We build automation equipment and sell it through dealers, who install and service it at their customers' sites.
They ask for a compact, floor-mounted six-axis industrial robot arm to load machine tools and do light assembly, run from a separate control cabinet.

1. Payload: 7 kg in any pose, with its centre of mass up to 100 mm in front of the tool face and 50 mm to the side.
2. Reach: at least 800 mm from the base's turning axis to the wrist centre.
3. Travel, in all: base 300°, shoulder 200°, elbow 240°, forearm roll 320°, wrist bend 210°, tool roll 600°.
4. Speed: at least 250°/s on the first three axes and 400°/s on the others.
5. Repeatability: ±0.03 mm at the tool face.
6. Mounting: four M10 screws on a 200 mm square. The pedestal top is 270 mm square; the connections may overhang it at the back.
7. Tool face: ISO 9409-1-40-4-M6.
8. Supply: the cabinet gives 230 V for six servo axes, 2.55 kW in all, and 24 V. When power fails, the arm must hold its pose and keep its position count.
9. Services: at least ten signal wires and three 4 mm air lines from base to forearm. No cable may hang outside the arm.
10. Environment: dust and splashed water, to IP54.
11. Runaway: solid stops must catch the base, shoulder, elbow and wrist bend at full speed. Damaged parts must be replaceable.
12. Mass: at most 50 kg, since dealers install it with a small hoist.
13. Life: 20,000 running hours. Cables may wear sooner, if a dealer can change them without making up wiring.
14. Service: a dealer must be able to restore every axis's zero without measuring instruments.
15. Volume: 1,500 a year. We are machine builders. Fitters assemble by hand at benches with a small press, and there will be no automatic assembly line.

---

**What the load asks of each joint**

The worst case is the arm stretched level. I choose 450 mm from shoulder to elbow, and 384 mm forward with a 56 mm rise from elbow to wrist centre, which is 388 mm in a straight line. With the shoulder 63 mm ahead of the base axis, the reach is 63 + 450 + 388 = 901 mm. The tool face lies 98 mm beyond the wrist centre.

At the shoulder the payload alone asks 7 × 9.81 × 1.036 = 71 N m. With the links I estimate 183 N m. The elbow sees 40 N m from the payload and about 25 N m from forearm and wrist. Wrist bend and forearm roll each see about 15 N m, and tool roll 7 × 9.81 × 0.05 = 3.4 N m.

**Gearing without backlash**

A planetary gearbox with one arcminute of play would let the payload move 0.00029 × 1,036 = 0.3 mm, ten times the repeatability asked. I take strain-wave reducers with built-in crossed-roller bearings on all six axes. Bought servo motors carry a brake and an absolute encoder.

**Drives on one side, cables on the other**

The choice at shoulder, elbow and wrist is between a one-sided joint with a hollow reducer and a fork. In a hollow joint the cables take the axis, so the shoulder motor must move aside and needs a belt. I choose forks. The reducer sits on the far side. The near cheek carries a ball bearing on a hollow journal, with a passage of 98 mm at the shoulder, 49 mm at the elbow and 36 mm at the wrist. The near cheek is a separate casting, so that the next link can be hung on its reducer before the journal slides into it. Its bearing centres it; a dowel in a slot only sets its angle.

The shoulder's 1,000 W motor then sits on its axis, inside the arm. The elbow can't copy this: its 400 W motor is 120 mm long, and with the 37 mm reducer it would fill 157 of the 162 mm between the housing's bearing faces, where the harness enters. That motor goes into the upper arm, 215 mm below the elbow, and drives by belt. The wrist-bend motor sits 145 mm back in the forearm for the same reason. At base and forearm roll the cables must pass along the axis, so those two reducers are hollow and belt-driven.

**Torque and speed, axis by axis**

Rated torque is roughly motor torque times ratio at 75% efficiency, or the reducer's limit if that is lower.

- Base: 750 W, 80:1, 140 N m, 360°/s. Gravity doesn't load it.
- Shoulder: 3.18 × 100 × 0.75 = 238 N m against 183; 288°/s.
- Elbow: 1.27 × 80 × 0.75 = 76 N m against about 65; 360°/s.
- Forearm roll: 24:30 belt and 50:1, 29 N m against 15; 450°/s.
- Wrist bend: 0.32 × 80 × 0.75 = 19 N m against 15; 450°/s, with the motor at its full 6,000 rpm.
- Tool roll: 9 N m against 3.4; 540°/s.

The brakes act through the same gearing. The shoulder's holds 3.8 × 100 = 380 N m and the elbow's 1.5 × 80 = 120 N m, before friction helps; forearm roll's holds 1.5 × 62.5 = 94 N m and wrist bend's 0.38 × 80 = 30 N m.

**Stops that give way in the right place**

They meet half a degree past each range. At the base a rib meets a sleeved 16 mm steel pin at 92 mm radius. The pin bends in a runaway. At the shoulder the arm lands on pairs of 40 mm polyurethane buffers; I estimate 185 J taken in about 12 mm. At the elbow a lug presses a nylon block at 61 mm radius. The drive's 178 N m peak makes 2.9 kN there, about 11 MPa on the nylon; a runaway crushes the block. The wrist lands on 20 mm buffers.

**Hollow castings, thin covers**

Of the nine structural castings, six are closed, curved shells with walls of mostly 5 to 7 mm. Milling them from solid would turn most of each block into chips, and pressure die casting would destroy the sand cores that form the insides. I use gravity die casting in A356 with sand cores, and leave 1.5 mm on machined faces. The three near cheeks are open and are cast the same way without cores. In upper arm, elbow housing and wrist body, the bearing seat is milled true to the reducer's seat opposite.

The covers need no cores, so they are pressure die-cast in A380 with walls of about 3 mm and a skimmed rim. Flat covers, motor plates and cable brackets are laser-cut. Shafts, adapters and pulleys are turned. Twelve gaskets are die-cut from nitrile sheet, lip seals and sealed ball bearings close the joints, and a vent in the elbow cap equalises pressure.

**Cables that twist**

The harness runs through a 29 mm tube in the base joint and an 18.5 mm tube in the forearm joint. A 15 mm bundle fills (15/29)² = 27% of the first; a 13 mm bundle fills 49% of the second. Between ties the bundles lie loose, 450 mm over the base joint and 435 mm over the forearm joint. That gives 170/0.45 = 378° and 185/0.435 = 425° of twist per metre at the ends of travel.

Three harnesses cross the joints. They part at plugs and hose unions under the near elbow and forearm covers, so a dealer swaps a finished one. They bring twelve signal wires and four air lines to an outlet on the forearm. A board in the base gathers the encoder lines, and a lithium cell keeps the turn counters alive. The cell sits behind a screw cap in the connector plate and is changed from outside.

**Assembly and zeroing**

The turret gets its reducers on the bench and is screwed to the base from below. Upper arm and elbow follow, each hung on its reducer before its near cheek closes the fork. The forearm is screwed to the elbow from behind. The wrist is built on the bench and hung last. Belts are tensioned by sliding the motor plates along slots. The tool flange's pin is pressed in before the flange is fitted, so no pressing force passes through the last bearing. Each axis has slots or a reamed cartridge for one 3 mm gauge at its zero.

**Against the brief**

1. Payload: the holding torque is enough by calculation for cool motors. How far heat in the closed castings lowers it must be worked out; the working cycle is to be tested. The elbow and wrist bend have the least reserve, and the link masses are estimates.
2. Reach: met, 901 mm.
3. Travel: met, at 340°, 235°, 276°, 370°, 240° and 700°.
4. Speed: met by gearing; the slowest are 288°/s and 450°/s.
5. Repeatability: to be tested.
6. Mounting: met; the foot is 240 mm square.
7. Tool face: met for spigot, recess, threads and pin. The recesses of eight reducer screws and the zeroing slot cut notches up to 3 mm wide into the side of the 50 mm spigot. The buyer must be asked whether tools that centre on it allow them.
8. Supply and holding: met; the motors add up to 2.55 kW.
9. Services: met, twelve wires and four air lines, all inside.
10. IP54: to be tested.
11. Runaway: to be tested. A bent base pin means lifting off the turret. Its hole is blind, and must be opened below so that the pin can be driven out. A crushed elbow block means taking off the cheek, and renewing the bearing beside it.
12. Mass: missed, at an estimated 55.4 kg. Motors and reducers alone are 21.6 kg. Before release at least 5.4 kg must come out of the other 33.8 kg, mostly castings, and their stiffness must be worked out again, because repeatability may suffer. The model still has these parts at their full weight.
13. Life: to be tested. The hours of reducers and bearings must first be worked out from the working cycle's loads and speeds. The harnesses are wear parts and need a torsion test, because the housings leave no room for longer free lengths. Changing the forearm or wrist harness means taking off the forearm's near cheek.
14. Zeroing: met on all six axes with the gauge, which must still be added to the parts list.
15. Volume: the joints go together with hand tools and a small press, as asked; the output of 1,500 a year is to be tested.

Two risks remain. Forearm roll and tool roll have no solid stop, so the controller alone protects the forearm harness. The brief asks for neither stop; one for forearm roll, which turns 370°, would have to be a trailing stop. The first castings of base, elbow housing and forearm need X-rays, since I expect small voids in their heavy corners. Any corner where they reach a thread or seat must be thinned or chilled.

design.py (build123d, millimetres) builds the pieces and their assembly, and ends with product, the parts list, where each made piece names the folder of its shop programs. Its other words: bodies: what moves as one, the first standing still; joins: how the copies of a body hold; joints: a tree, each at 0 in the pose drawn; couples: gears, screws, belts and cables; order: each copy with the way it comes from, and how far; show: about six seconds of the product at work; stands: false if it is held, hung or bolted down; mounted: what a wall, door or bench holds; yearly: how many are made in a year; spec: the ratings, loads, sizes and flows of such a product; drives: what moves each axis; tools: tool points with their payload; harnesses: wires and cables with their ends, holds and runs, cut to length; tolerances: datums, sizes and fits that matter, by piece. Part 1 of 4:

FILE: design.py
import math
from collections import defaultdict, namedtuple
from functools import cache

from build123d import *

FWD, FAR, UP = Vector(1, 0, 0), Vector(0, 1, 0), Vector(0, 0, 1)  # the drives are on the far side
BACK, NEAR, DOWN = -FWD, -FAR, -UP  # the cables are on the near side

# ---------------------------------------------------------------- axes
SHOULDER_X, SHOULDER_Z, UPPER_ARM, ELBOW_RISE, FOREARM, HAND = 63, 435, 450, 56, 384, 98
J2 = Vector(SHOULDER_X, 0, SHOULDER_Z)  # origin of the upper arm
J3 = J2 + UP * UPPER_ARM  # origin of the elbow housing
J5 = J3 + UP * ELBOW_RISE + FWD * FOREARM  # origin of forearm and wrist body
RANGE = {"J1": (-170, 170), "J2": (-100, 135), "J3": (-210, 66), "J4": (-185, 185), "J5": (-120, 120), "J6": (-350, 350)}
OVERRUN = 0.5  # degrees from the end of a range to its buffer (J4 and J6 have none)

# ---------------------------------------------------------------- shop sizes
STOCK, SKIM = 1.5, 0.6  # left for machining on gravity castings, on die castings
DRAFT = math.tan(math.radians(1.2))
SHUT_OFF = math.tan(math.radians(3.5))  # where the two halves of a die close on each other
SCREW_RIB = 8.4  # across ribs and bosses for an M4 thread that no riser or chill serves, so that they freeze with their wall
GAP = 1  # between two links
RELIEF = 0.3  # at a cheek's step, so that only its bearing and its dowel place it
FLOAT = 0.2  # over the flange of a moulded tube
TIGHT = 0.03  # on a pin that is pressed in
PLAY = 0.04  # off the diameter of a pilot or a bonded seat
SLIP = 0.05  # on a reamer, where a dowel must slide in
LEAD = 0.5  # lead-in chamfer
EDGE_BREAK = 0.3  # taken off the milled edges of the cheeks and the hatch's recess, by ball mill or tumbler; too small to draw
GASKET, SQUEEZED = 1, 0.8  # nitrile of 40 Shore A, with 1.2 N m on the M4 screws
PITCH = {3: 0.5, 4: 0.7, 5: 0.8, 6: 1, 8: 1.25, 10: 1, 17: 1, 20: 1}  # fine from M10 up
TAP_DRILL = {3: 2.5, 4: 3.3, 5: 4.2, 6: 5, 8: 6.8, 10: 9, 20: 19}
CLEAR = {3: 3.4, 4: 4.5, 5: 5.5, 6: 6.6, 8: 9, 10: 11}
DRILL_POINT = 140

# ---------------------------------------------------------------- catalogue sizes
# Hat-type strain wave units; lengths run from the flexspline's face. cap: end cover of a hollow unit; seal: outside, width.
Gear = namedtuple("Gear", "size d ring length spline_d spline_t ring_circle ring_n spline_circle spline_n m wave seal cap hollow shaft")
GEAR = {"J1": Gear(32, 142, 31, 51, 110, 14, 132, 12, 100, 16, 5, 80, (150, 8), 7, 36, 45),
        "J2": Gear(32, 142, 26, 44, 110, 14, 132, 12, 100, 16, 5, 80, (150, 8), 0, 0, 19),
        "J3": Gear(25, 110, 18, 37, 85, 12, 102, 12, 77, 16, 4, 62, (120, 8), 0, 0, 14),
        "J4": Gear(20, 90, 25, 40.5, 70, 10, 84, 12, 62, 12, 3, 50, (105, 10), 7, 21, 32),
        "J5": Gear(17, 80, 15, 32.5, 60, 11, 74, 12, 54, 12, 3, 42, (85, 8), 0, 0, 8),
        "J6": Gear(14, 70, 16, 28.5, 50, 9, 64, 8, 44, 8, 3, 34, (75, 7), 0, 0, 8)}
PILOT = 3  # depth of the recess that centres a reducer
QUILL = {"J1": (21, 41, 6), "J4": (16, 26.5, 6)}  # hollow input shafts: length past the circular spline, circle and count of M3
# Servo motors: flange square, corner circle, pilot, bolt circle, thread, shaft, its length; lengths of stator, brake and encoder; encoder across; whether the housing is as round as the encoder
Servo = namedtuple("Servo", "square corner pilot circle m shaft reach stator brake encoder cap slim", defaults=[False])
SERVO = {1000: Servo(80, 102, 70, 90, 5, 19, 35, 92, 30, 18, 50), 750: Servo(80, 102, 70, 90, 5, 19, 35, 77, 30, 18, 50), 400: Servo(60, 78, 50, 70, 4, 14, 30, 74, 28, 18, 56, True),
         200: Servo(60, 78, 50, 70, 4, 14, 30, 55, 28, 18, 56), 100: Servo(40, 53, 30, 46, 3, 8, 25, 50, 24, 16, 38)}
SHAFT_SHOULDER, END_THREAD = 3.5, {8: (3, 7), 14: (5, 10), 19: (6, 14)}  # of the motors' shafts: from the flange; size and depth, by the shaft
KEY = {8: (3, 1.4, 1.8), 14: (5, 2.3, 3), 19: (6, 2.8, 3.5)}  # DIN 6885, as on the motors' shafts: width, depth in the hub, depth in the shaft
BEARING = {"6822": (110, 140, 16), "6812": (60, 78, 10), "6809": (45, 58, 7), "6902": (15, 28, 7), "6900": (10, 22, 6), "698": (8, 19, 6), "696": (6, 15, 5)}
BEARING_GRAMS = {"6822": 500, "6812": 104, "6809": 40, "6902": 16, "6900": 10, "698": 8, "696": 4}
WAVE_WASHER, WAVE_FREE = 2, 4  # fitted and free height
WASHER = {4: (4.3, 9, 0.8), 5: (5.3, 10, 1), 6: (6.4, 12, 1.6)}  # ISO 7089
CELL_D, CELL_L = 14.3, 50.3  # AA (IEC R6)
LOCK_WASHER = 1  # as pressed, without its teeth

# ---------------------------------------------------------------- end stops
RUN_OUT = {"J2": 9, "J3": 3.8}  # degrees past each end of the range, over which nothing but the stop touches
# J2 and J5: the link itself lands on round buffers, which it presses onto cast seats.
# A pair at J2 takes the 185 J of the loaded arm at full speed in 11.7 mm, with 32 kN at the end; each stands in a well, with room to bulge and to lean.
Buffer = namedtuple("Buffer", "d height shore m stud grams")
BUFFER = {"J2": Buffer(40, 40, 90, 8, 10, 82), "J5": Buffer(20, 10, 95, 6, 8, 9)}
J2_STOP, J2_STOP_Y = (110, 90), 37  # up the arm's rear and front face; to each side
STOP_RIB_T, STOP_RIB_H, STOP_RIB_PITCH = 8, 34, 22  # the pair of ribs behind each of those faces
WELL = [(0, 21.5, 0.5), (10, 25, 2), (45, 26, 12)]  # height over the seat, radius, lean
J5_STOP, BUFFER_FLOOR = 73, 18  # along the nose; metal under each of its buffers
# J1: a rib of the turret meets a sleeved pin. The pin bears four times the drive's peak; in a runaway at full speed it takes the 325 J by bending, and is renewed.
STOP_PIN_R, STOP_PIN_D, STOP_PIN_IN, STOP_PIN_OUT, SLEEVE_D, SLEEVE_H, RIB_GAP = 92, 16, 36, 30, 20, 28, 14
# J3: a lug of the elbow housing presses a nylon block against an anvil of the arm cheek. The block bears the drive's peak at 11 MPa;
# in a runaway at full speed it takes the 65 J by crushing 3.3 mm at about 20 kN, and is renewed, with the support bearing beside it.
LUG_ANGLE, LUG_R, LUG_W, LUG_H = 72, 61, 24, 11.5
BLOCK_L, BLOCK_T, BLOCK_H, BLOCK_TAB, BLOCK_TAB_T = 28, 15, 10, 14, 4
LUG_BACKING = 7  # more wall behind the lug and behind the anvil

# ---------------------------------------------------------------- zeroing
# At its zero each axis takes the setting gauge, a 3 mm pin with a 3 mm blade: through a cartridge into a slot (J1, J4), or into two slots at once (the others).
GAUGE, GAUGE_DEPTH = 3, 3
ZERO_HEAD_D, ZERO_HEAD_H, ZERO_SHANK, ZERO_HOLE = 14, 7, 6, 9

# ---------------------------------------------------------------- base
FOOT, FOOT_T, FOOT_CORNER, FOOT_BOLTS, FOOT_BLEND = 240, 20, 10, 200, 7
FOOT_PINS = [(-87, -111), (83, 111)]
SEAM_Z, SEAM_BEVEL, BASE_R, BASE_TOP_R, BASE_WALL = 220, 1.5, 119, 111, 6
DECK_Z, DECK_UNDER = SEAM_Z - GAP / 2, 204.5
DECK_FLAT, DECK_EDGE, DECK_FILLET = 72, 13, 8  # the deck is at its full thickness out to this radius, thins to the wall and blends into it
BOX_X, BOX_W, BOX_Z, BOX_TOP, BOX_ROUND = -153, 124, 8, 203, 11
BOX_MID = (BOX_Z + BOX_TOP) / 2 - 1.5
BOX_RIM = [(63.4, BOX_Z + 1, 1), (49.7, BOX_TOP - BOX_ROUND, BOX_ROUND), (-49.7, BOX_TOP - BOX_ROUND, BOX_ROUND), (-63.4, BOX_Z + 1, 1)]  # its milled rear face
BOX_SCREWS = [(s * y, z) for s in (1, -1) for y, z in ((50, 17), (53, BOX_MID), (50, 191))]
FLOOR_D, FLOOR_CIRCLE, FLOOR_OPENING, FLOOR_Z = 212, 200, 186, 7
HATCH_ANGLE, HATCH_W, HATCH_H, HATCH_R, HATCH_Z, HATCH_SEAT = -56, 132, 182, 22, 117, 86
HATCH_SCREWS = [(s * v, HATCH_Z + h) for s in (1, -1) for v, h in ((54, 80), (59.5, 0), (54, -80))]
HATCH_SILL = 6  # the wall between the hatch's recess and the floor opening
HATCH = Rot(0, 0, HATCH_ANGLE)  # its X points out through the hatch
J1_CENTRES, J1_MOTOR_Z, J1_PLATE_SCREWS = 60, 163, [(u, s * 47) for s in (1, -1) for u in (3, 14)]
J1_SLACK = 6  # how far its motor is moved in, to slide into the belt
ZERO_R, ZERO_PIN_Z, ZERO_LUG_Z, ZERO_BOSS = 125, 210, 241, 15
EARTH_SCREW = (-142, 0, 7.5)

# ---------------------------------------------------------------- turret
DRUM = [(219, 111, 111), (232, 111, 111), (245, 111, 111.4), (258, 111, 114), (270, 111, 119), (282, 111, 124), (294, 110, 126),
        (306, 108, 125), (319, 106, 120), (332, 104, 112), (345, 102, 103)]  # z, half length, half width
OVAL = [(146.5, 440), (135, 478), (107, 506.5), (68, 519), (29, 512), (-3, 488), (-26, 454), (-43, 413), (-50, 370), (-44, 329), (-22, 298),
        (14, 288), (52, 296), (87, 320), (117, 357), (138, 399)]
SHOULDER_RIM = [*OVAL[:6], (-27, 454), (-46, 413), (-58, 368), (-57, 322), (-31, 287), (12, 277), (54, 287), (88, 313), (117, 356), OVAL[-1]]
CHEEK_FOOT = [*OVAL[:6], (-27, 455), (-48, 414), (-65, 370), (-75, 322), (-58, 280), (10, 262), (62, 278), (94, 307), (118, 355), OVAL[-1]]
SHOULDER_SCREWS = [(4, 485), (101, 501.5), (134, 411), (78, 314), (-49, 324), (-39, 411)]
TURRET_GAP = [(-135, 290, 8), (-97, 303, -11), (15, 278, -60), (99, 284, 8), (130, 280, 8), (165, 420, 8), (150, 532, 8), (-20, 532, 8)]
BROW_R, BROW_Z, BROW_ROUND = 112, 298, 24  # the drum's rounded edge, in front of the saddle
CHEEK_ROOM = [(8, 333, 37), (66, 334, 19), (SHOULDER_X, SHOULDER_Z, -80), (-23, 373, 21)]
CHEEK_HORNS = [[(-25, 428, 6.5), (-27, 378, 15)], [(-30, 372, 17), (-32, 322, 16)], [(-14, 303, 12), (44, 304, 11)], [(68, 335, 14), (98, 353, 6)]]
CHEEK_IN, CHEEK_SEAT, CHEEK_SPLIT, CHEEK_STEP = 93, 131, -84, 262
CHEEK_SCREWS, CHEEK_SCREW_Y = [(-57, 273), (67, 273)], -93
CHEEK_SCREW_BOSS = 17  # across the boss that carries the front screw's head, where the drum falls away
CHEEK_INNER_SCREWS, CHEEK_FLOOR, CHEEK_DOWEL = [(-22, 321), (48, 316)], -100, Vector(-57, CHEEK_SPLIT, 305)
CHEEK_WINDOW = (13, 311)
OBLONG, OBLONG_Y, OBLONG_W, OBLONG_H, OBLONG_SCREWS = (23, 340), 147.5, 56, 19, 38

# ---------------------------------------------------------------- upper arm, from J2
ARM = [(0, 0, 84), (862.5, 215, -800), (0, UPPER_ARM, 79), (-862.5, 215, -800)]
EAR_Z = 249
EAR = [(0, EAR_Z, 60.5), (0, UPPER_ARM, 76)]
EAR_SCREWS = [(0, 519), (0, 195.5), *((s * x, z) for s in (1, -1) for x, z in ((69, 450), (61.5, 353), (55, 267)))]
EAR_PLUGS = [(-19.5, 232), (19.5, 232)]
ARM_HALF, ARM_WALL, FLARE_R, EAR_IN, EAR_FLOOR, EAR_SEAT, ARM_SPLIT, ARM_STEP = 83, 5.5, 135, 82, 88, 116, -70, 128
ARM_SCREWS, ARM_SCREW_Y = [(-56, 142), (48, 142)], -78
ARM_INNER_SCREWS, ARM_DOWEL = [(-43, 249), (35, 245)], Vector(-48, ARM_SPLIT, 222)
J2_WEB, J3_WEB, J3_CENTRES, J3_MOTOR_Y, J3_BELT_TILT = 77, 96, 215, 90, 1  # the tilt sets the motor midway between the scoops
J3_MOTOR_Z = UPPER_ARM - J3_CENTRES
J3_PLATE_SCREWS = [(u, v) for u in (-6, 14) for v in (-38, 38)]
ARM_GAP = [(-100, 241, 8), (0, J3_MOTOR_Z, -48), (100, 241, 8), (100, 545, 8), (-100, 545, 8)]
# The throat is scooped out on both sides for all that the forearm sweeps as it rolls: (from J3 along it, radius), wall
ROLL_SWEEP, SCOOP_WALL = [(85, 70), (110, 81), (118, 84), (129, 87), (183, 87), (211, 101.5), (335, 101.5)], 4.2
ADAPTER_D, ADAPTER_CIRCLE, ADAPTER_T, J2_COUNTERBORE = 110, 100, 7, 5.5
INPUT_BORE = {"J1": 84, "J2": 84, "J3": 66, "J4": 54, "J5": 46}
ZERO_PAD = [(0, 0, 11.5), (-15, -19, 4), (31, -23, 4)]  # about its pin
ZERO_PAD_AT = {"J2": (98, 0, CHEEK_IN - ZERO_HEAD_H), "J3": (86, -30, EAR_IN - ZERO_HEAD_H)}  # radius and angle of its pin, y of the pin's seat

# ---------------------------------------------------------------- elbow housing, from J3
ELBOW = [(120, 104, 22), (-40, -867, 1000), (-77, 105, 27.5), (236, 22, 350), (-78, -57, 28), (20, -41, 50), (120, 6, 22)]
ELBOW_HALF, ELBOW_WALL, BEVEL, CAP_X, J4_SEAM = 70, 5, 16, -77, 109
NOSE = [(-STOCK, 60), (6, 70), (19, 81), (35, 88)]  # back from the J4 seam, radius
CAP_SCREWS, CAP_SCREW_X = [(60, 24), (-60, 24), (0, 121), (0, -73)], -85
J4_WEB, J4_CENTRES, J4_MOTOR_X, J4_PLATE_SCREWS = 63, 85, 29, [(-10, 41), (22, 41), (41, 0)]
EYE_PLUG, VENT = (53, 0, 127.4), (-85, 24, -82)
EYE_SEAT, EYE_THREAD = 21, 15  # for a lifting eye DIN 580 M6

# ---------------------------------------------------------------- forearm and wrist, from the wrist centre
ROOT_X = J4_SEAM + GAP / 2 - FOREARM
ROOT = [(-121, -47, 20), (-121, 47, 20), (-290, 51, 20), (-290, -51, 20)]
PRONG = [(0, 0, 55.5), (-167, 38, 21), (-140, 0, 50), (-167, -38, 21)]
PRONG_FOOT = [(0, 0, 57), (-174, 34, 29), (-150, 0, 55), (-174, -34, 29)]
PRONG_SCREWS = [(x, s * z) for s in (1, -1) for x, z in ((-182, 33), (-78, 51), (38, 31.5))]
PRONG_PLUGS, PANEL = [(0, 32), (0, -32)], [(-35, 0, 21), (-143, 13, 8), (-143, -13, 8)]
ROOT_HALF, ROOT_WALL, FORK_X, PRONG_IN, PRONG_FLOOR, PRONG_SEAT, ROOT_SPLIT, ROOT_STEP = 66, 5, -103, 57.5, 63.5, 76, -46, -263
ROOT_FLARE = (-208, -189)  # where the root's sides sweep out to the covers
ROOT_SCREWS, ROOT_SCREW_Y = [(x, s * z) for s in (1, -1) for x, z in ((-255.5, 56.5), (-213, 61.5))], -51
ROOT_INNER_SCREWS, ROOT_DOWEL = [(-113, 42), (-113, -42)], Vector(-235, ROOT_SPLIT, -58)
OUTLET_X, OUTLET_Z, OUTLET_L, OUTLET_W = -183, 68.2, 98, 46
OUTLET_SCREWS = [(x, y) for x in (-42.5, 42.5) for y in (-16.5, 16.5)]
J5_WEB, J5_CENTRES, J5_MOTOR_Y, J5_PLATE_SCREWS = 65, 145, 58, [(u, v) for u in (-12, 12) for v in (-27.5, 27.5)]
J4_ZERO, J4_ZERO_TILT = Vector(-251, 0, -80), 8
J4_ZERO_WAY = FWD.rotate(Axis.Y, J4_ZERO_TILT)
WRIST = [(-50, 0), (-48, 24), (-41, 34), (0, 44), (28, 47.5), (57, 47), (60, 45.5)]  # along the nose, radius
NOSE_X, NOSE_R, BARREL_R, FLANGE_T, J6_ADAPTER_T = 86, 45.5, 49, 11, 6
J6_MOTOR_X = HAND - FLANGE_T - GEAR["J6"].length - J6_ADAPTER_T
J5_ZERO = Vector(55, PRONG_IN - ZERO_HEAD_H, -28)
WRIST_LEDGE = -30
TUBE_D, TUBE_BORE, TUBE_L = 20.1, 18.5, 86  # J4 cable tube
TUBE_FLANGE_D, TUBE_FLANGE_T, TUBE_SEAT, TUBE_SCREWS = 42, 4, 7.5, (34, 4)  # its flange, the depth of its seat in the forearm, circle and count of M3

COVER_WALL, COVER_RIM, COVER_SEAT = 3, 5, 5  # wall, width of the sealing face, height of the screw seats
PLATE_T, SHEET_T = 6, 3  # motor plates, flat covers

# Cable brackets: middle of the two screws, the way the screws' heads look, the way from the screws to the bend
BRACKET_W, BRACKET_T, BASE_BRACKET_T, BRACKET_HOLES = 24, 2, 3, 13
BRACKETS = {"base": ((18, 68, 167), DOWN, BACK), "turret": ((13, CHEEK_FLOOR - 1, 332), NEAR, DOWN), "arm": ((29, ARM_SPLIT, 168), NEAR, BACK),
            "elbow": ((26, -20, 100), BACK, NEAR), "forearm": ((-196, 26, -24), NEAR, UP), "wrist": ((-17, WRIST_LEDGE, 0), NEAR, FWD)}
BRACKET_SIZE = {"base": (16, 70), "turret": (16, 32), "arm": (16, 32), "elbow": (16, 32), "forearm": (16, 32), "wrist": (13, 26)}  # screws to the leg's outside, leg
# Tie mounts: screw, the way its head looks, the way to the saddle
TIE_MOUNTS = {"arm": (Vector(0, -EAR_FLOOR - 7, 335), NEAR, UP), "forearm": (Vector(-100, -PRONG_FLOOR - 7, 0), NEAR, FWD), "elbow": (Vector(-70, -48, 16), BACK, DOWN)}
BLIND = 7.2  # depth of an M4 thread in an outer wall
# Earth points inside: screw, the way its head looks, the way its wire leaves
BONDS = {"Base": (Vector(-140, 0, 34), BACK, NEAR), "Turret": (Vector(55, CHEEK_FLOOR - 6, 348), NEAR, (-0.6, 0, -0.8)),
         "Arm": (Vector(-42, -EAR_FLOOR - 6, 295), NEAR, DOWN), "Ear": (Vector(42, -EAR_FLOOR - 6, 285), NEAR, UP), "Elbow": (Vector(-40, 22, 108), BACK, NEAR),
         "Forearm": (Vector(-224, 26, 16), NEAR, FWD), "Prong": (Vector(-88, -PRONG_FLOOR - 6, -30), NEAR, BACK), "Wrist": (Vector(6, WRIST_LEDGE, 20), NEAR, (0.8, 0, -0.6))}
# Input stages of J3 and J5: flange across, its thickness, spigot length, lip, bearing, circlip thickness, from the bearing's shoulder to the pulley's teeth, seal (shaft, width);
# the pilot bearing on the other side of the wave generator, and the y of its boss in the next link
Input = namedtuple("Input", "d flange spigot lip bearing clip pulley seal pilot boss")
INPUT = {"J3": Input(87, 6, 12.5, 1.5, "6902", 1.2, 12, (18, 7), "6900", 53), "J5": Input(63, 7, 6.5, 1, "698", 1, 8, (10, 4), "696", 36)}


# ================================================================ outlines and places
def frame(at, out, across=None):
    """The plane through a point that looks along out; its X is level."""
    out = Vector(out)
    return Plane(Vector(at), across or (FWD if abs(out.X) < 1e-6 else UP.cross(out)), out)


def on_y(y, points):
    return [Vector(x, y, z) for x, z in points]


def on_x(x, points):
    return [Vector(x, y, z) for y, z in points]


def on(plane, points):
    return [plane.from_local_coords((u, v, 0)) for u, v in points]


def polar(d, n, start=None):
    """A bolt circle; it straddles the axes unless a start angle is given."""
    angles = [math.radians((180 / n if start is None else start) + k * 360 / n) for k in range(n)]
    return [(d / 2 * math.cos(a), d / 2 * math.sin(a)) for a in angles]


def circle_of(at, out, d, n, start=None):
    return on(frame(at, out), polar(d, n, start))


def oblong(w, h, r, x=0, y=0):
    """A rounded rectangle, as its corner circles."""
    return [(x + a * (w / 2 - r), y + b * (h / 2 - r), r) for a, b in ((1, -1), (1, 1), (-1, 1), (-1, -1))]


def outline(shape, inset=0):
    """A face inside a closed spline through points (x, y), or inside the tangents round circles (x, y, r); r < 0 is hollow. Both run anticlockwise."""
    if len(shape[0]) == 2:
        points = [Vector(p) for p in shape]
        inward = [UP.cross(b - a).normalized() for a, b in zip(points[-1:] + points[:-1], points[1:] + points[:1])]
        return Face(Wire([Edge.make_spline([p + n * inset for p, n in zip(points, inward)], periodic=True, parameters=list(range(len(points) + 1)))]))
    circles = [(Vector(x, y), r - inset) for x, y, r in shape]
    normals = [math.atan2((b - a).Y, (b - a).X) - math.acos((r - s) / (b - a).length) for (a, r), (b, s) in zip(circles, circles[1:] + circles[:1])]
    rim = lambda k, angle: circles[k][0] + Vector(math.cos(angle), math.sin(angle)) * circles[k][1]
    edges = []
    for k, leave in enumerate(normals):
        sweep = (leave - normals[k - 1]) % math.tau - (math.tau if circles[k][1] < 0 else 0)
        edges += [Edge.make_three_point_arc(rim(k, leave - sweep), rim(k, leave - sweep / 2), rim(k, leave)), Edge.make_line(rim(k, leave), rim((k + 1) % len(circles), leave))]
    return Face(Wire(edges))


def drafted(plane, shape, rows):
    """An outline lofted through rows (height, inset); a row may name another outline."""
    with BuildPart() as body:
        loft([plane.offset(row[0]) * outline(row[2] if len(row) > 2 else shape, row[1]) for row in rows], ruled=True)
    return body.part


def sideways(shape, rows):
    """An outline in side view, lofted through rows (y, inset)."""
    return drafted(Plane.XZ, shape, [(-y, *rest) for y, *rest in rows])


def both_ways(rows):
    return [(-y, *rest) for y, *rest in rows[:0:-1]] + rows


def turned(profile, plane=Plane.XY):
    """A profile of (radius, height) revolved about the plane's normal."""
    return plane * Solid.revolve(Face(Wire.make_polygon([(r, 0, z) for r, z in profile])), 360, Axis.Z)


def boss(top, out, d, height, taper=2):
    """A drafted round boss, given by its top face."""
    return turned([(0, 0), (d / 2, 0), (d / 2 + height * math.tan(math.radians(taper)), -height), (0, -height)], frame(top, out))


def block(x, y, z):
    return Solid.make_box(x[1] - x[0], y[1] - y[0], z[1] - z[0], Plane((x[0], y[0], z[0])))


def to_rim(point, shape, r, reach=20):
    """A round-ended strip from a point out through the nearest edge of an outline."""
    p = Vector(point)
    end = p + (outline(shape).outer_wire().closest_points(p)[0] - p).normalized() * reach
    return [(p.X, p.Y, r), (end.X, end.Y, r)]


def cut(shapes):
    add(shapes, mode=Mode.SUBTRACT)


def keep(shape):
    add(shape, mode=Mode.INTERSECT)


# ================================================================ machined features
# Each is cut from the piece being built and listed in FEATURES, from which the programs are written.
FEATURES = []


def feature(kind, points, out, profile, **sizes):
    points = [Vector(p) for p in (points if isinstance(points, list) else [points])]
    FEATURES.append(dict(kind=kind, points=points, out=Vector(out), **sizes))
    cut([turned(profile, frame(p, out)) for p in points])


def milled(at, out, shape, rise, cutter=20):
    """A flat face: all within the outline is taken away, to rise above it."""
    FEATURES.append(dict(kind="face", points=[Vector(at)], out=Vector(out), plane=frame(at, out), shape=shape, rise=rise, cutter=cutter))
    extrude(frame(at, out) * outline(shape), rise, dir=out, mode=Mode.SUBTRACT)


def spot_faced(points, out, d, rise=3, cored=0, cutter=None):
    feature("spot face", points, out, [(0, 0), (d / 2, 0), (d / 2, rise), (0, rise)], d=d, rise=rise, cored=cored, cutter=cutter)


def bored(at, out, d, depth, cored, lead=LEAD, island=False):
    """A seat with a lead-in; cored is the opening that its floor has before, and an island rises in its middle."""
    r = cored / 2 * island
    feature("bore", at, out, [(r, -depth), (d / 2, -depth), (d / 2, -lead), (d / 2 + lead, 0), (r, 0)], d=d, depth=depth, cored=cored, lead=lead, island=island)


def bevelled(at, out, r, size):
    feature("bevel", at, out, [(r - size, 0), (r + 1, 0), (r + 1, -size - 1)], d=2 * r, lead=size)


def rim_broken(plane, shape, size=LEAD):
    """A chamfer round the outline of a milled face that the hand meets."""
    FEATURES.append(dict(kind="rim", points=[plane.origin], out=plane.z_dir, plane=plane, shape=shape, lead=size))
    cut(drafted(plane, shape, [(0, -1), (-size - 1.5, -1)]) - drafted(plane, shape, [(0, size), (-size - 2, -2)]))


def slotted(a, b, out, width, rise, cutter):
    """A slot between two points of its floor."""
    end = frame(a, out).to_local_coords(b)
    milled(a, out, [(0, 0, width / 2), (end.X, end.Y, width / 2)], rise, cutter)


def gauge_slot(centre, toward, out, radii):
    """A radial slot for the setting gauge, in the face whose middle is given"""
    way = (toward - out * toward.dot(out)).normalized()
    slotted(*(Vector(centre) + way * r - out * GAUGE_DEPTH for r in radii), out, GAUGE, GAUGE_DEPTH + STOCK, 2.5)


def dowel_slot(dowel, joint, d, depth):
    """A cheek is centred by its own bearing, and so in line with the reducer opposite; the dowel only clocks it, in a slot that points at the axis."""
    way, floor = Vector(joint.X - dowel.X, 0, joint.Z - dowel.Z).normalized(), dowel + NEAR * depth
    slotted(floor - way, floor + way, FAR, d + SLIP, depth, d - 1)


def o_ring_lead_in(at, out, joint, lead=0.8):
    r = INPUT_BORE[joint] / 2
    feature("lead-in", at, out, [(0, -lead - 1), (r - 1, -lead - 1), (r + lead, 0), (0, 0)], d=2 * r, lead=lead)


def spigot(at, out, d, height):
    """A bearing journal on its shoulder."""
    r, wide = d / 2, d / 2 + 8
    feature("spigot", at, out, [(r, 0), (wide, 0), (wide, height + 3), (0, height + 3), (0, height), (r - LEAD, height), (r, height - LEAD)], d=d, height=height, lead=LEAD)


def point_of(d):
    return d / 2 / math.tan(math.radians(DRILL_POINT / 2))


def drilled(points, out, d, depth):
    feature("drill", points, out, [(0, 0), (d / 2, 0), (d / 2, -depth), (0, -depth - point_of(d))], d=d, depth=depth)


def countersunk(points, out, d, depth, size=LEAD):
    """A through hole with a chamfered mouth, drilled in a jig."""
    feature("countersink", points, out, [(0, 0), (d / 2 + size, 0), (d / 2, -size), (d / 2, -depth), (0, -depth)], d=d, depth=depth, mouth=d + 2 * size)


def reamed(points, out, d, depth):
    r, deep = round(d / 2 - 0.1, 3), depth + 0.6
    feature("ream", points, out, [(0, 0), (d / 2, 0), (d / 2, -depth), (r, -depth), (r, -deep), (0, -deep - point_of(2 * r))], d=d, depth=depth, drill=2 * r, deep=deep)


def tapped(points, out, m, depth):
    r, deep = TAP_DRILL[m] / 2, depth + 2 * PITCH[m]
    feature("tap", points, out, [(0, 0), (m / 2, 0), (m / 2, -depth), (r, -depth), (r, -deep), (0, -deep - point_of(2 * r))], d=m, depth=depth, drill=2 * r, deep=deep)


def pocket_depth(g):
    return g.length - PILOT - GAP


def reducer_pocket(at, out, g, cored, island=False):
    """The seats of lip seal and outer ring, and the ring's threads."""
    at = Vector(at)
    bored(at, out, g.seal[0], g.seal[1] + LEAD, g.d - 2 * STOCK)
    bored(at - out * (g.seal[1] + LEAD), out, g.d, pocket_depth(g) - g.seal[1] - LEAD, cored, island=island)
    tapped(circle_of(at - out * pocket_depth(g), out, g.ring_circle, g.ring_n), out, g.m, 2 * g.m + 1)


def spline_seat(at, out, joint, web):
    """The pilot recess of a circular spline, with the bore and the screw holes through the web behind it."""
    g, floor = GEAR[joint], Vector(at) - out * PILOT
    bored(at, out, g.spline_d, PILOT, INPUT_BORE[joint] - 6)
    bored(floor, out, INPUT_BORE[joint], web + 2, INPUT_BORE[joint] - 6)
    drilled(circle_of(floor, out, g.spline_circle, g.spline_n), out, CLEAR[g.m], web + 2)


def bracket_screws(link):
    at, out, way = BRACKETS[link]
    return on(frame(at, out, way), [(0, -BRACKET_HOLES / 2), (0, BRACKET_HOLES / 2)])


def pilot_boss(joint):
    return pad(FAR * INPUT[joint].boss, FAR, BEARING[INPUT[joint].pilot][1] + 9, 14)


def pilot_seat(joint):
    (_, d, width), top = BEARING[INPUT[joint].pilot], FAR * INPUT[joint].boss
    spot_faced(top, FAR, d + 13)
    bored(top, FAR, d, width + 5.5, 0)  # with room for the shaft's end washer and screw


def earth_point(name, depth=BLIND):
    at, out, _ = BONDS[name]
    spot_faced(at, out, 16)
    tapped(at, out, 4, depth)


def zero_plane(joint):
    """The side view of a zeroing pad, about its joint."""
    r, angle, y = ZERO_PAD_AT[joint]
    return Plane(Rot(0, angle, 0) * Pos(0, y, r) * Plane.XZ.location)


def zero_pin_seat(at, out, d=16):
    spot_faced(at, out, d)
    reamed(at, out, ZERO_SHANK, ZERO_HOLE)


def stop_angles(joint, past=OVERRUN):
    """Sign and angle of both ends of an axis."""
    return [(s, end + s * past) for s, end in zip((-1, 1), RANGE[joint])]


def buffer_seat(joint, angle, point, inward):
    """Where a buffer stands that this point of the moving link meets squarely."""
    return frame((point - inward * BUFFER[joint].height).rotate(Axis.Y, angle), inward.rotate(Axis.Y, angle))


def arm_face(side, y, z):
    """A point on the hollow of the arm's rear or front face, and the way into it."""
    x0, z0, hollow = ARM[1]
    r = abs(y) * DRAFT - hollow
    inward = Vector(-side * math.sqrt(r ** 2 - (z - z0) ** 2), 0, z - z0)
    return Vector(side * x0, y, z0) + inward, inward / r


def buffer_threads(joint, seats):
    for seat in seats:
        tapped(seat.origin, seat.z_dir, BUFFER[joint].m, BUFFER[joint].stud + 2)


def lug_plane(at, out, angle):
    """On a face beside J3, with X along the radius at that angle from the top."""
    return frame(at, out, UP.rotate(Axis.Y, angle))


# Motor faces: Z along the shaft, X toward the driven pulley
HATCH_OUT = FWD.rotate(Axis.Z, HATCH_ANGLE)
HATCH_FACE = frame(HATCH_OUT * HATCH_SEAT, HATCH_OUT)
J1_MOTOR = frame(HATCH_OUT * J1_CENTRES + UP * J1_MOTOR_Z, UP, -HATCH_OUT)
J3_BELT = UP.rotate(Axis.Y, J3_BELT_TILT)
J3_MOTOR = frame(Vector(0, J3_MOTOR_Y, UPPER_ARM) - J3_BELT * J3_CENTRES, FAR, J3_BELT)
J4_MOTOR = frame((J4_MOTOR_X, 0, ELBOW_RISE - J4_CENTRES), FWD, UP)
J5_MOTOR = frame((-J5_CENTRES, J5_MOTOR_Y, 0), FAR, FWD)
STOP_PIN = Vector(STOP_PIN_R, 0, DECK_Z)
J2_BUFFERS = [Plane(Pos(J2) * buffer_seat("J2", angle, *arm_face(s, y, z)).location) for (s, angle), z in zip(stop_angles("J2"), J2_STOP) for y in (-J2_STOP_Y, J2_STOP_Y)]
J3_BLOCKS = [Plane(lug_plane((0, LUG_H - BLOCK_H - EAR_IN - GAP, UPPER_ARM), FAR, LUG_ANGLE + angle).location * Pos(LUG_R, s * (LUG_W + BLOCK_T) / 2)) for s, angle in stop_angles("J3")]
BLOCK_SCREW = [((BLOCK_L + BLOCK_TAB) / 2, 0)]
J5_BUFFERS = [buffer_seat("J5", angle, Vector(J5_STOP, 0, -s * NOSE_R), UP * s) for s, angle in stop_angles("J5")]
OBLONG_HOLES = on_y(OBLONG_Y, [(OBLONG[0] + s * OBLONG_SCREWS / 2, OBLONG[1]) for s in (1, -1)])


# ================================================================ covers
def crown(high, radius, along):
    """What lies under a crowned face: a barrel along X or Y, or a ball over a point."""
    with BuildPart() as body:
        with BuildSketch(Plane.YZ if along == "x" else Plane.XZ) as section:
            with Locations((0, high - radius)):
                Circle(radius)
            Rectangle(300, 100, mode=Mode.INTERSECT)
        if along in ("x", "y"):
            extrude(amount=600, both=True)
        else:
            revolve(section.sketch.rotate(Axis((0, 0, high - radius), FWD), -6), Axis((0, 0, high - radius), FWD), 12)
    return body.part if along in ("x", "y") else Pos(*along) * body.part


Dome = namedtuple("Dome", "shape band edge high radius along step", defaults=[None])  # width of the bevel, height at its edge and at the crown, outline of a second band
SHOULDER_DOME = Dome(SHOULDER_RIM, 17, 17, 20.5, 1400, (48, 404), OVAL)
SHOULDER_FLAT = 19.4  # the crown is flat in the middle, to lie on the mill's plate
EAR_DOME = Dome(EAR, 12.5, 15, 17, 900, "y")
PRONG_DOME = Dome(PRONG, 10.5, 12, 14, 500, "x")


def dome(d, below):
    with BuildPart() as body:
        add(drafted(Plane.XY, d.shape, [(-below, 0), (3, 0.2), *[(8, 1.5, d.step)] * bool(d.step), (d.edge + 4, d.band * (d.edge + 1) / (d.edge - 3), d.step or d.shape)]))
        keep(crown(d.high, d.radius, d.along))
        if d.step:
            split(bisect_by=Plane.XY.offset(SHOULDER_FLAT), keep=Keep.BOTTOM)
    return body.part


def cover_casting(d, screws, plugs=(), dimple=0, panel=None):
    """A bevelled, crowned shell with a pocket in the bevel for each screw."""
    with BuildPart() as room:
        wall = [(1.5, COVER_RIM + 0.2), (6, COVER_RIM + 0.8, d.step)] if d.step else [(3.5, COVER_RIM + 0.25)]
        add(drafted(Plane.XY, d.shape, [(-2, COVER_RIM - 0.15), *wall, (d.edge + 1, COVER_RIM + d.band, d.step or d.shape)]))
        keep(crown((SHOULDER_FLAT + 0.5 if d.step else d.high) - COVER_WALL, d.radius, d.along))
        cut([drafted(Plane.XY, to_rim(p, d.shape, 7.5), [(-3, 0), (d.high, -1.2)]) for p in screws])
        if plugs:
            cut([boss((*p, d.high - 9), DOWN, dimple + 4, 9, 4) for p in plugs])
        if panel:
            cut(drafted(Plane.XY, panel, [(d.high - 4.6, 0), (d.high, -5)]))
    with BuildPart() as cover:
        add(dome(d, SKIM))
        cut(room.part)
        cut([drafted(Plane.XY, to_rim(p, d.shape, 5), [(COVER_SEAT, 0), (d.high + 1, -0.7)]) for p in screws])
        if plugs:
            cut([boss((*p, d.high - 3), DOWN, dimple, 4, 15) for p in plugs])
        if panel:
            cut(drafted(Plane.XY, panel, [(d.high - 2, 2), (d.high + 1, -1.5)]))
    return cover.part


def finished_cover(casting, d, screws, plugs=(), m=0):
    with BuildPart() as cover:
        add(casting)
        milled(casting.center() - UP * casting.center().Z, DOWN, oblong(440, 440, 20), 2, 40)
        drilled([(*p, 0) for p in screws], DOWN, CLEAR[4], COVER_SEAT + 1)
        if plugs:
            tapped([(*p, d.high - 9) for p in plugs], DOWN, m, 6 + 2 * PITCH[m])
    return cover.part


@cache
def shoulder_cover_casting():
    return cover_casting(SHOULDER_DOME, SHOULDER_SCREWS)


@cache
def elbow_cover_casting():
    return cover_casting(EAR_DOME, EAR_SCREWS, EAR_PLUGS, 13)


@cache
def forearm_cover_casting():
    return cover_casting(PRONG_DOME, PRONG_SCREWS, PRONG_PLUGS, 10, PANEL)


def make_shoulder_cover():
    return finished_cover(shoulder_cover_casting(), SHOULDER_DOME, SHOULDER_SCREWS)


def make_elbow_cover():
    return finished_cover(elbow_cover_casting(), EAR_DOME, EAR_SCREWS, EAR_PLUGS, 5)


def make_forearm_cover():
    return finished_cover(forearm_cover_casting(), PRONG_DOME, PRONG_SCREWS, PRONG_PLUGS, 4)


def cover_well(shape, screws, floor, seat, pads, boss_d=10):
    """The drafted hollow behind a cover, less the bosses of its screws and the pads on its floor."""
    s = math.copysign(1, seat)
    with BuildPart() as well:
        add(sideways(shape, [(floor, COVER_RIM + abs(seat - floor) * 0.035), (seat + 3 * s, COVER_RIM - 0.1)]))
        cut([sideways(to_rim(p, shape, boss_d / 2), [(floor - s, -abs(seat - floor) * 0.04), (seat + 4 * s, 0)]) for p in screws])
        cut(pads)
    return well.part


def pad(at, out, d, height=6):
    """A boss that is machined down to the point given."""
    return boss(Vector(at) + out * STOCK, out, d, height)


# ================================================================ base
def base_cone(wall=0):
    return turned([(0, FOOT_T - 1), (BASE_R - wall, FOOT_T - 1), (BASE_TOP_R - wall, DECK_Z + STOCK), (0, DECK_Z + STOCK)], frame((0, 0, 0), UP, BACK))


def base_tail(wall=0):
    """The flats that run off the cone, and the connector box."""
    def plan(r, x, y):
        half = [(x, y, 13), (-108, y + BOX_W / 2 - 64, -19), (-190, y + BOX_W / 2 - 98, 14)]
        return [(0, 0, r), *half, *((a, -b, c) for a, b, c in half[::-1])]
    with BuildPart() as tail:
        add(drafted(Plane.XY, plan(118.6, -75, 86), [(BOX_Z + 2 * wall, wall), (BOX_TOP - wall, wall, plan(110.9, -71, 82))]))
        fillet(tail.edges().group_by(Axis.Z)[-1], BOX_ROUND - wall)
    return tail.part


def foot_top():
    """What lies under the foot's upper face, with its blend into the cone."""
    with BuildPart() as top:
        with BuildSketch(Plane.XZ) as section:
            Polygon((0, 0), (-FOOT, 0), (-FOOT, FOOT_T), (0.5 - BASE_R, FOOT_T), (0.5 - BASE_R, FOOT_T + FOOT_BLEND + 1), (0, FOOT_T + FOOT_BLEND + 1), align=None)
            fillet(section.vertices().sort_by_distance((-BASE_R, FOOT_T, 0))[0], FOOT_BLEND)
        revolve(axis=Axis.Z)
    return top.part


def under_deck():
    """What the deck and its blend take from the room in the cone."""
    edge_z, wall = DECK_Z - DECK_EDGE, BASE_TOP_R - BASE_WALL + 1.5
    with BuildPart() as deck:
        with BuildSketch(Plane.XZ) as section:
            Polygon((0, DECK_UNDER - STOCK), (DECK_FLAT, DECK_UNDER - STOCK), (wall, edge_z), (wall, edge_z - DECK_FILLET - 1), (wall + 1, edge_z - DECK_FILLET - 1), (wall + 1, DECK_Z), (0, DECK_Z), align=None)
            fillet(section.vertices().sort_by_distance((wall, edge_z, 0))[0], DECK_FILLET)
        revolve(axis=Axis.Z)
    return deck.part


@cache
def base_skin():
    with BuildPart() as skin:
        with BuildSketch(Plane.XY.offset(BOX_Z)) as foot:
            Rectangle(FOOT, FOOT)
            chamfer(foot.vertices(), FOOT_CORNER)
        extrude(foot.sketch, FOOT_T + FOOT_BLEND - BOX_Z, taper=2)
        keep(foot_top())
        extrude(foot.sketch, -BOX_Z - STOCK, taper=2)
        add([base_cone(), base_tail()])
        cut(block((-220, BOX_X - 6), (-99, 99), (0, 250)))
        add([boss((*p, FOOT_T + 12), UP, 8, 13) for p in FOOT_PINS])
        add([pad((-ZERO_R, 0, ZERO_PIN_Z), UP, ZERO_BOSS, 12), pad(EARTH_SCREW, DOWN, 12)])
        cut(boss((0, BASE_TOP_R + 1, SEAM_Z - 8), DOWN, 4, 11))  # zero mark
    return skin.part


@cache
def base_cores():
    hatch = Plane(HATCH_FACE.origin + UP * HATCH_Z, HATCH_FACE.x_dir, HATCH_OUT)
    posts = J1_MOTOR.offset(PLATE_T - STOCK)
    with BuildPart() as core:
        add([base_cone(BASE_WALL), base_tail(BASE_WALL)])
        keep(block((BOX_X + 11, 130), (-130, 130), (FOOT_T + 2, DECK_Z - 8)))
        cut(drafted(hatch, oblong(190, 220, 5), [(-12, 0), (40, 0)]))  # frame of the hatch
        cut([under_deck(), boss(STOP_PIN + DOWN * (STOP_PIN_IN + 8), DOWN, 2 * STOP_PIN_D, STOP_PIN_IN + 2)])
        cut([drafted(posts, [(*a, 6), (*b, 6)], [(0, 0), (50, -2)]) for a, b in (J1_PLATE_SCREWS[:2], J1_PLATE_SCREWS[2:])])
        cut(drafted(frame(*BRACKETS["base"]), oblong(12, BRACKET_W, 5), [(STOCK, 0), (-50, -2)]))
        add(boss((0, 0, -25), DOWN, FLOOR_OPENING - 2, 50))
        cut(drafted(hatch, oblong(HATCH_W + 2, HATCH_H + 2, HATCH_R + 1), [(-12, -HATCH_SILL), (40, -HATCH_SILL)]))  # sill under the hatch
        add(boss(HATCH_OUT * (J1_CENTRES - J1_SLACK) + UP * 2 * FOOT_T, UP, SERVO[750].cap + 2, FOOT_T + HATCH_SILL, 1))
        add(boss((0, 0, 240), UP, INPUT_BORE["J1"] - 6, 45))
        add(drafted(hatch, oblong(108, 166, 20), [(-14, 0), (3, 0)]))
        add(drafted(hatch, oblong(HATCH_W - 2, HATCH_H - 2, HATCH_R - 1), [(STOCK, 0), (50, 0)]))
        add(drafted(frame((BOX_X, 0, BOX_MID + 1), BACK), oblong(92, 160, 12), [(-13, 0), (3, 0)]))
        cut(drafted(frame(*BONDS["Base"][:2]), [(0, 0, 5), (0, -16, 5)], [(STOCK, 0), (-7.5, -0.4)]))
        add(drafted(Plane.XY, oblong(30, 160, 6, BOX_X - STOCK - 15), [(BOX_Z - 6, 0), (BOX_TOP + 8, 0)]))
    return [core.part]


def make_base():
    deck, g = (0, 0, DECK_Z), GEAR["J1"]
    bolts = [(a * FOOT_BOLTS / 2, b * FOOT_BOLTS / 2) for a in (1, -1) for b in (1, -1)]
    plate = on(J1_MOTOR.offset(PLATE_T), J1_PLATE_SCREWS)
    with BuildPart() as base:
        add(base_skin())
        cut(base_cores())
        # from below: foot, floor plate, underside of the deck
        milled((0, 0, 0), DOWN, oblong(330, 330, 32), 3, 63)
        bored((0, 0, 0), DOWN, FLOOR_D + 2, FLOOR_Z, FLOOR_OPENING - 4)
        tapped(circle_of((0, 0, FLOOR_Z), DOWN, FLOOR_CIRCLE, 8), DOWN, 4, 9)
        reamed([(*p, 0) for p in FOOT_PINS], DOWN, 8, 12)
        spot_faced(circle_of((0, 0, DECK_UNDER), DOWN, g.spline_circle, g.spline_n), DOWN, 10)
        spot_faced(plate + bracket_screws("base"), DOWN, 20)
        tapped(plate, DOWN, 5, 12)
        tapped(bracket_screws("base"), DOWN, 4, 10)
        spot_faced(EARTH_SCREW, DOWN, 16)
        tapped(EARTH_SCREW, DOWN, 5, 9.5)
        # from above: deck
        spot_faced(deck, UP, 2 * BASE_TOP_R + 4, cored=INPUT_BORE["J1"] - 6)
        spline_seat(deck, UP, "J1", DECK_Z - PILOT - DECK_UNDER)
        bevelled(deck, UP, BASE_TOP_R, SEAM_BEVEL)
        reamed(STOP_PIN, UP, STOP_PIN_D, STOP_PIN_IN)
        zero_pin_seat((-ZERO_R, 0, ZERO_PIN_Z), UP, 20)
        bevelled((-ZERO_R, 0, ZERO_PIN_Z), UP, ZERO_BOSS / 2, LEAD)
        countersunk([(*p, FOOT_T) for p in bolts], UP, CLEAR[10], FOOT_T + 1)  # four M10 on a 200 square
        # hatch and connector plate
        milled(HATCH_FACE.origin, HATCH_OUT, oblong(HATCH_W + 2, HATCH_H + 2, HATCH_R + 1, 0, HATCH_Z), 36)
        tapped(on(HATCH_FACE, HATCH_SCREWS), HATCH_OUT, 4, 8)
        milled((BOX_X, 0, BOX_MID), BACK, oblong(190, 270, 20), 3, 40)
        rim_broken(BOX_FACE, BOX_RIM)
        tapped(on_x(BOX_X, BOX_SCREWS), BACK, 4, 8)
        earth_point("Base", 9.5)
    return base.part


@cache
def hatch_casting():
    """A slice of the cone, along X; its rim lies on x = HATCH_SEAT + SQUEEZED."""
    rim, shape = Plane.YZ.offset(HATCH_SEAT + SQUEEZED), oblong(HATCH_W, HATCH_H, HATCH_R, 0, HATCH_Z)
    with BuildPart() as room:
        add(drafted(rim, oblong(HATCH_W - 9, HATCH_H - 7, HATCH_R - 4, 0, HATCH_Z), [(-2, 0), (36, 1.8)]))
        keep(base_cone(COVER_WALL + 0.3))
        cut([drafted(rim, to_rim(p, shape, 7.5), [(-3, 0), (36, -2)]) for p in HATCH_SCREWS])
    with BuildPart() as hatch:
        add(drafted(rim, shape, [(-SKIM, 0), (36, 1)]))
        keep(base_cone())
        cut(room.part)
        for p, seat in zip(HATCH_SCREWS, on(rim.offset(COVER_SEAT), HATCH_SCREWS)):
            cut(drafted(rim, to_rim(p, shape, 5), [(COVER_SEAT, 0.3), (36, -1)]) if p[1] == HATCH_Z else boss(seat, BACK, 9, 30, 2.4))
    return hatch.part


def make_hatch():
    with BuildPart() as hatch:
        add(hatch_casting())
        milled((HATCH_SEAT + SQUEEZED, 0, HATCH_Z), BACK, oblong(220, 270, 20), 2, 40)
        drilled(on_x(HATCH_SEAT + SQUEEZED, HATCH_SCREWS), BACK, CLEAR[4], COVER_SEAT + 1)
    return hatch.part


# ================================================================ turret
def drum(wall=0):
    with BuildPart() as body:
        for z, a, b in DRUM:
            with BuildSketch(Plane.XY.offset(z)):
                add(outline([(-(a - wall) * c, -(b - wall) * s) for c, s in polar(2, 12, 0)]))
        loft()
    return body.part


@cache
def turret_form():
    """Turret and cable cheek as one body, before the fork is opened."""
    with BuildPart() as form:
        add(drum())
        add(sideways(SHOULDER_RIM, [(-CHEEK_SEAT - STOCK, -0.5), (-90, -1.4, CHEEK_FOOT), (0, -3.2, CHEEK_FOOT), (90, -1.4, CHEEK_FOOT), (CHEEK_SEAT, -0.5)]))
    return form.part


def fork_gap(shape, half):
    return sideways(shape, both_ways([(0, -half * DRAFT), (half, 0)]))


def cheek_gap(shape, half, split):
    """The fork's gap, as it runs on into a cable cheek."""
    return sideways(shape, [(-half, 0.5), (split + 3, 0.5 - (half + split + 3) * SHUT_OFF)])


def brow(more=0):
    with BuildPart() as body:
        add(turned([(0, 250), (BROW_R + more, 250), (BROW_R + more, BROW_Z + more), (0, BROW_Z + more)], frame((0, 0, 0), UP, BACK)))
        fillet(body.edges().sort_by(Axis.Z)[-1], BROW_ROUND + more)
    return body.part


def buffer_well(seat, wall=0):
    """The hollow in which a buffer stands; with a wall, the cup round it."""
    rows = [(height or -1.6 * wall, -wall, [(0, 0, r), (0, lean, r)]) for height, r, lean in WELL]
    return drafted(seat, None, rows)

@cache
def turret_skin():
    with BuildPart() as skin:
        add(turret_form())
        add((Plane.XZ.offset(CHEEK_SEAT + SQUEEZED) * dome(SHOULDER_DOME, 3)).mirror(Plane.XZ))
        cut(sideways(oblong(500, 400, 5, 0, CHEEK_STEP + STOCK + 202), [(CHEEK_SPLIT - STOCK, 0), (-150, -2)]))
        add(sideways([(-129, 233, 6), (-100, 233, 6), (-100, 237, 5.5), (-129.5, 237, 5.5)], both_ways([(0, 0), (7, 0.4), (9, 2.4)])))  # zeroing lug
        cut(boss((0, 109.5, SEAM_Z + 1), NEAR, 4, 4, 10))  # zero mark
    return skin.part


@cache
def turret_cores():
    g, under = GEAR["J1"], SEAM_Z + GAP / 2 - STOCK
    roof, r = under + pocket_depth(g), g.d / 2 - STOCK
    with BuildPart() as rib:  # hollow on both sides, to cradle the stop pin
        add(drafted(Plane.XY, oblong(40, 26, 2, -STOP_PIN_R), [(DECK_Z + RIB_GAP, 0), (256, -0.5)]))
        cut([boss(Vector(STOP_PIN_R, -2 * s, 257).rotate(Axis.Z, angle), UP, SLEEVE_D + 3.6, 26, 0.5) for s, angle in stop_angles("J1")])
    with BuildPart() as core:
        add(drum(BASE_WALL))
        keep(block((-120, 120), (CHEEK_SPLIT + 12, 112), (260, 350)))
        cut(sideways(TURRET_GAP, [(-140, -8), (140, -8)]) - brow(-8))
        cut(boss((0, 0, roof + 16), UP, 158, 30))
        cut([boss(p, FAR, 18, 14) for p in on_y(CHEEK_SPLIT + 24, CHEEK_SCREWS + CHEEK_INNER_SCREWS)])
        cut([buffer_well(seat, 5) for seat in J2_BUFFERS] + [boss(seat.origin, seat.z_dir, 22, 30) for seat in J2_BUFFERS])  # each well stands on a post
        add(sideways(CHEEK_ROOM, [(CHEEK_IN + 7, 0), (CHEEK_SEAT + 4, 1), (CHEEK_SEAT + 12, 9)]))
        add([sideways(horn, [(CHEEK_IN + 7, 0), (CHEEK_SEAT + 3, 0.8)]) for horn in CHEEK_HORNS])
        cut([boss(p + NEAR * 12, NEAR, 10, 10) for p in OBLONG_HOLES])
        add(sideways(oblong(24, 11, 5, *OBLONG), [(CHEEK_SEAT, -0.5), (165, 0.5)]))
        add(sideways(oblong(40, 34, 12, *CHEEK_WINDOW), [(CHEEK_SPLIT + 14, -0.5), (CHEEK_SPLIT - 25, 0.5)]))
        # reducer pocket, cable throat and the ring channel in which the stop pin runs
        add(turned([(0, under - 22), (118, under - 18), (118, under), (105, under), (104, 249), (101, 253), (83, 253), (80, 249), (79, under),
                    (r, under), (r, roof), (19, roof), (19, roof + 8), (30, roof + 19), (0, roof + 19)]))
        cut(rib.part)
    with BuildPart() as gap:
        add(fork_gap(TURRET_GAP, CHEEK_IN + GAP))
        cut([pad(J2 + FAR * CHEEK_IN, NEAR, 158), brow()])
        add([buffer_well(seat) for seat in J2_BUFFERS])
        deep = pocket_depth(GEAR["J2"]) - STOCK
        add(turned([(0, -9), (r, -9), (r, deep), (58, deep), (52, deep + 11), (0, deep + 11)], frame(J2 + FAR * CHEEK_IN, FAR)))
    return [core.part, gap.part]


@cache
def turret_casting():
    with BuildPart() as casting:
        add(turret_skin())
        cut(turret_cores())
    return casting.part


def make_turret():
    under, cheek = Vector(0, 0, SEAM_Z + GAP / 2), J2 + FAR * CHEEK_IN
    with BuildPart() as turret:
        add(turret_casting())
        spot_faced(under, DOWN, 228, cored=136)
        bevelled(under, DOWN, BASE_TOP_R, SEAM_BEVEL)
        reducer_pocket(under, DOWN, GEAR["J1"], 36)
        bored(under + UP * pocket_depth(GEAR["J1"]), DOWN, 64, 3 + FLOAT, 36)  # flange of the cable tube
        milled((0, CHEEK_SPLIT, CHEEK_STEP), NEAR, oblong(280, 100, 10, 0, 50), 40)
        tapped(on_y(CHEEK_SPLIT, CHEEK_SCREWS + CHEEK_INNER_SCREWS), NEAR, 8, 18)
        reamed(CHEEK_DOWEL, NEAR, 6, 8)
        spot_faced(cheek, NEAR, 162, cored=136)
        reducer_pocket(cheek, NEAR, GEAR["J2"], 112)
        gauge_slot(cheek + FAR * GAP, zero_plane("J2").origin, NEAR, (80, 89))
        buffer_threads("J2", J2_BUFFERS)
        milled((OBLONG[0], OBLONG_Y, OBLONG[1]), FAR, oblong(OBLONG_W + 2, OBLONG_H + 2, 10), 5, 12)
        tapped(OBLONG_HOLES, FAR, 3, 7)
        spot_faced((-ZERO_R, 0, ZERO_LUG_Z), UP, 12)
        reamed((-ZERO_R, 0, ZERO_LUG_Z), UP, ZERO_SHANK, 16)
    return turret.part


def journal(at, bearing, wall):
    """A hollow spigot on a cable cheek, and the way through it, narrowest at the cheek's inner face."""
    d, _, width = BEARING[bearing]
    r = d / 2 - wall
    return (boss(Vector(at) + FAR * (width + STOCK), FAR, d + 4, width + 6),
            turned([(0, -12), (r + 5, -12), (r + 0.2, -5), (r, -2), (r + 0.5, width - 2), (r + 3, width + 3), (0, width + 3)], frame(at, FAR)))


def turret_cheek_hollows():
    """What the inner half of the die forms."""
    return [block((-300, 300), (CHEEK_SPLIT + STOCK, 200), (150, 650)), cheek_gap(TURRET_GAP, CHEEK_IN + GAP, CHEEK_SPLIT),
            sideways(oblong(86, 20, 8, 4, 279), [(CHEEK_SPLIT + 3, 0), (CHEEK_FLOOR + 5, 1)])]


@cache
def turret_cheek_casting():
    hub, way = journal(J2 + NEAR * (CHEEK_IN - GAP), "6822", 6)
    pads = [pad(p, NEAR, 15) for p in on_y(CHEEK_FLOOR - 1, CHEEK_INNER_SCREWS)] + [pad(p, NEAR, 9) for p in bracket_screws("turret")] + [pad(*BONDS["Turret"][:2], 9, 9)]
    (x, z), r = CHEEK_SCREWS[-1], CHEEK_SCREW_BOSS / 2
    with BuildPart() as cheek:
        add(turret_form())
        add(sideways([(x, z, r), (x, CHEEK_STEP - r, r)], [(CHEEK_SPLIT + 3, -0.4), (CHEEK_SCREW_Y - STOCK, 0)]))  # boss of the front screw
        keep(sideways(oblong(500, 400, 5, 0, CHEEK_STEP - STOCK + 199), [(CHEEK_SPLIT + 3, 0), (-150, 2)]))
        cut(turret_cheek_hollows())
        add(hub)
        cut(cover_well(SHOULDER_RIM, SHOULDER_SCREWS, CHEEK_FLOOR, -CHEEK_SEAT, pads))
        cut([way, sideways(oblong(38, 30, 12, *CHEEK_WINDOW), [(CHEEK_SPLIT + 3, 0), (CHEEK_FLOOR - 4, -0.7)])])
    return cheek.part


def make_turret_cheek():
    inner = on_y(CHEEK_FLOOR - 1, CHEEK_INNER_SCREWS)
    with BuildPart() as cheek:
        add(turret_cheek_casting())
        milled((48, -CHEEK_SEAT, 404), NEAR, oblong(290, 320, 20), 3, 40)
        tapped(on_y(-CHEEK_SEAT, SHOULDER_SCREWS), NEAR, 4, 8)
        for x, z in CHEEK_SCREWS:
            milled((x, CHEEK_SCREW_Y, z), NEAR, [(0, 0, 10), (0, -24, 10)], 30, 16)
        spot_faced(inner, NEAR, 16, 36)
        spot_faced(bracket_screws("turret"), NEAR, 12)
        tapped(bracket_screws("turret"), NEAR, 4, BLIND)
        earth_point("Turret")
        milled((10, CHEEK_SPLIT, 296), FAR, oblong(260, 110, 10), 3)
        milled((0, -120, CHEEK_STEP + RELIEF), FAR, oblong(260, 24, 10, 0, 12), 40)
        drilled(on_y(CHEEK_SPLIT, CHEEK_SCREWS + CHEEK_INNER_SCREWS), FAR, CLEAR[8], 19)
        dowel_slot(CHEEK_DOWEL, J2, 6, 7)
        spigot(J2 + NEAR * (CHEEK_IN - GAP), FAR, BEARING["6822"][0] - PLAY, BEARING["6822"][2])
    return cheek.part


# ================================================================ upper arm
@cache
def arm_form(wall=0):
    """The waisted arm, which flares round the lower end of each elbow cover."""
    half, flat = EAR_SEAT + STOCK, ARM_HALF - wall
    with BuildPart() as flare:
        with BuildSketch(Plane.XY.offset(EAR_Z)):
            with BuildLine():
                sweep_in = TangentArc((FLARE_R - wall, flat), (65 - wall, half + 1), tangent=(-1, 0))
                Polyline(sweep_in @ 1, (400, half + 1), (400, flat), sweep_in @ 0)
            make_face()
        revolve(axis=Axis((0, 0, EAR_Z), FAR), revolution_arc=180)
    with BuildPart() as form:
        add(sideways(ARM, both_ways([(0, wall), (half, wall + half * DRAFT)])))
        cut([flare.part, flare.part.mirror(Plane.XZ)])
        fillet([e for e in form.edges() if flat - 0.1 < abs((e @ 0.5).Y) < half - 0.1 and min(abs((e @ 0).Y), abs((e @ 1).Y)) > 1
                and e.geom_type != GeomType.LINE or abs(abs((e @ 0).Y) - flat) + abs(abs((e @ 1).Y) - flat) < 0.1
                if abs((e @ 0.5 - Vector(0, (e @ 0.5).Y, EAR_Z - FLARE_R + wall)).length) > 1], 6 - wall / 2)
    return form.part


@cache
def arm_skin():
    pads = [pad((0, J3_WEB, UPPER_ARM), FAR, 92, 12)] + [pad(p, FAR, 10) for p in on(J3_MOTOR, J3_PLATE_SCREWS)]
    with BuildPart() as skin:
        add(arm_form())
        cut(sideways(oblong(400, 500, 5, 0, ARM_STEP + STOCK + 251), [(ARM_SPLIT - STOCK, 0), (-130, -2)]))
        add([pad(FAR * (CHEEK_IN - GAP), FAR, 140, 14), pad(NEAR * (CHEEK_IN - GAP), NEAR, 154, 14)])
        add(drafted(zero_plane("J2"), ZERO_PAD, [(-STOCK, 0), (6, -1)]))
        cut(cover_well(EAR, EAR_SCREWS, EAR_FLOOR, EAR_SEAT, pads, SCREW_RIB))
    return skin.part


ARM_WINDOW, EAR_RELIEF = oblong(50, 112, 14, -7, 206), oblong(44, 76, 4, -68, 325)
THROAT_RELIEF = [(-18, 265, 5), (18, 265, 5), (7, 269, 5), (-7, 269, 5)]  # cores out the corner in which the throat meets the ear
TIE_BRIDGE = Vector(arm_face(1, 0, J2_STOP[1])[0].X - STOP_RIB_H, -47, J2_STOP[1])  # edge of the bar between the front ribs, to which the J2 motor's leads are tied


def scoops(wall=0):
    profile = [(0, ROLL_SWEEP[0][0] - wall), *((r + wall * (1 if k > 3 else 0.95), s - wall * (0.6 if k > 3 else 0.3)) for k, (s, r) in enumerate(ROLL_SWEEP)), (0, ROLL_SWEEP[-1][0])]
    return [Pos(0, 0, UPPER_ARM) * Rot(0, angle, 0) * turned(profile, frame(UP * ELBOW_RISE, FWD)) for _, angle in stop_angles("J3", RUN_OUT["J3"])]


def ear_relief(side):
    """Where the rear scoop grazes an ear's inner edge"""
    return scoops()[0] & sideways(EAR_RELIEF, [(side * (EAR_IN - 4), 0), (side * EAR_FLOOR, 0.7)])


def brow_hollow(wall=0):
    """Where the turret's brow lies in the arm's front face when the buffers are pressed home"""
    return Rot(0, -RANGE["J2"][1] - RUN_OUT["J2"], 0) * Pos(-J2) * brow(1.5 + wall)
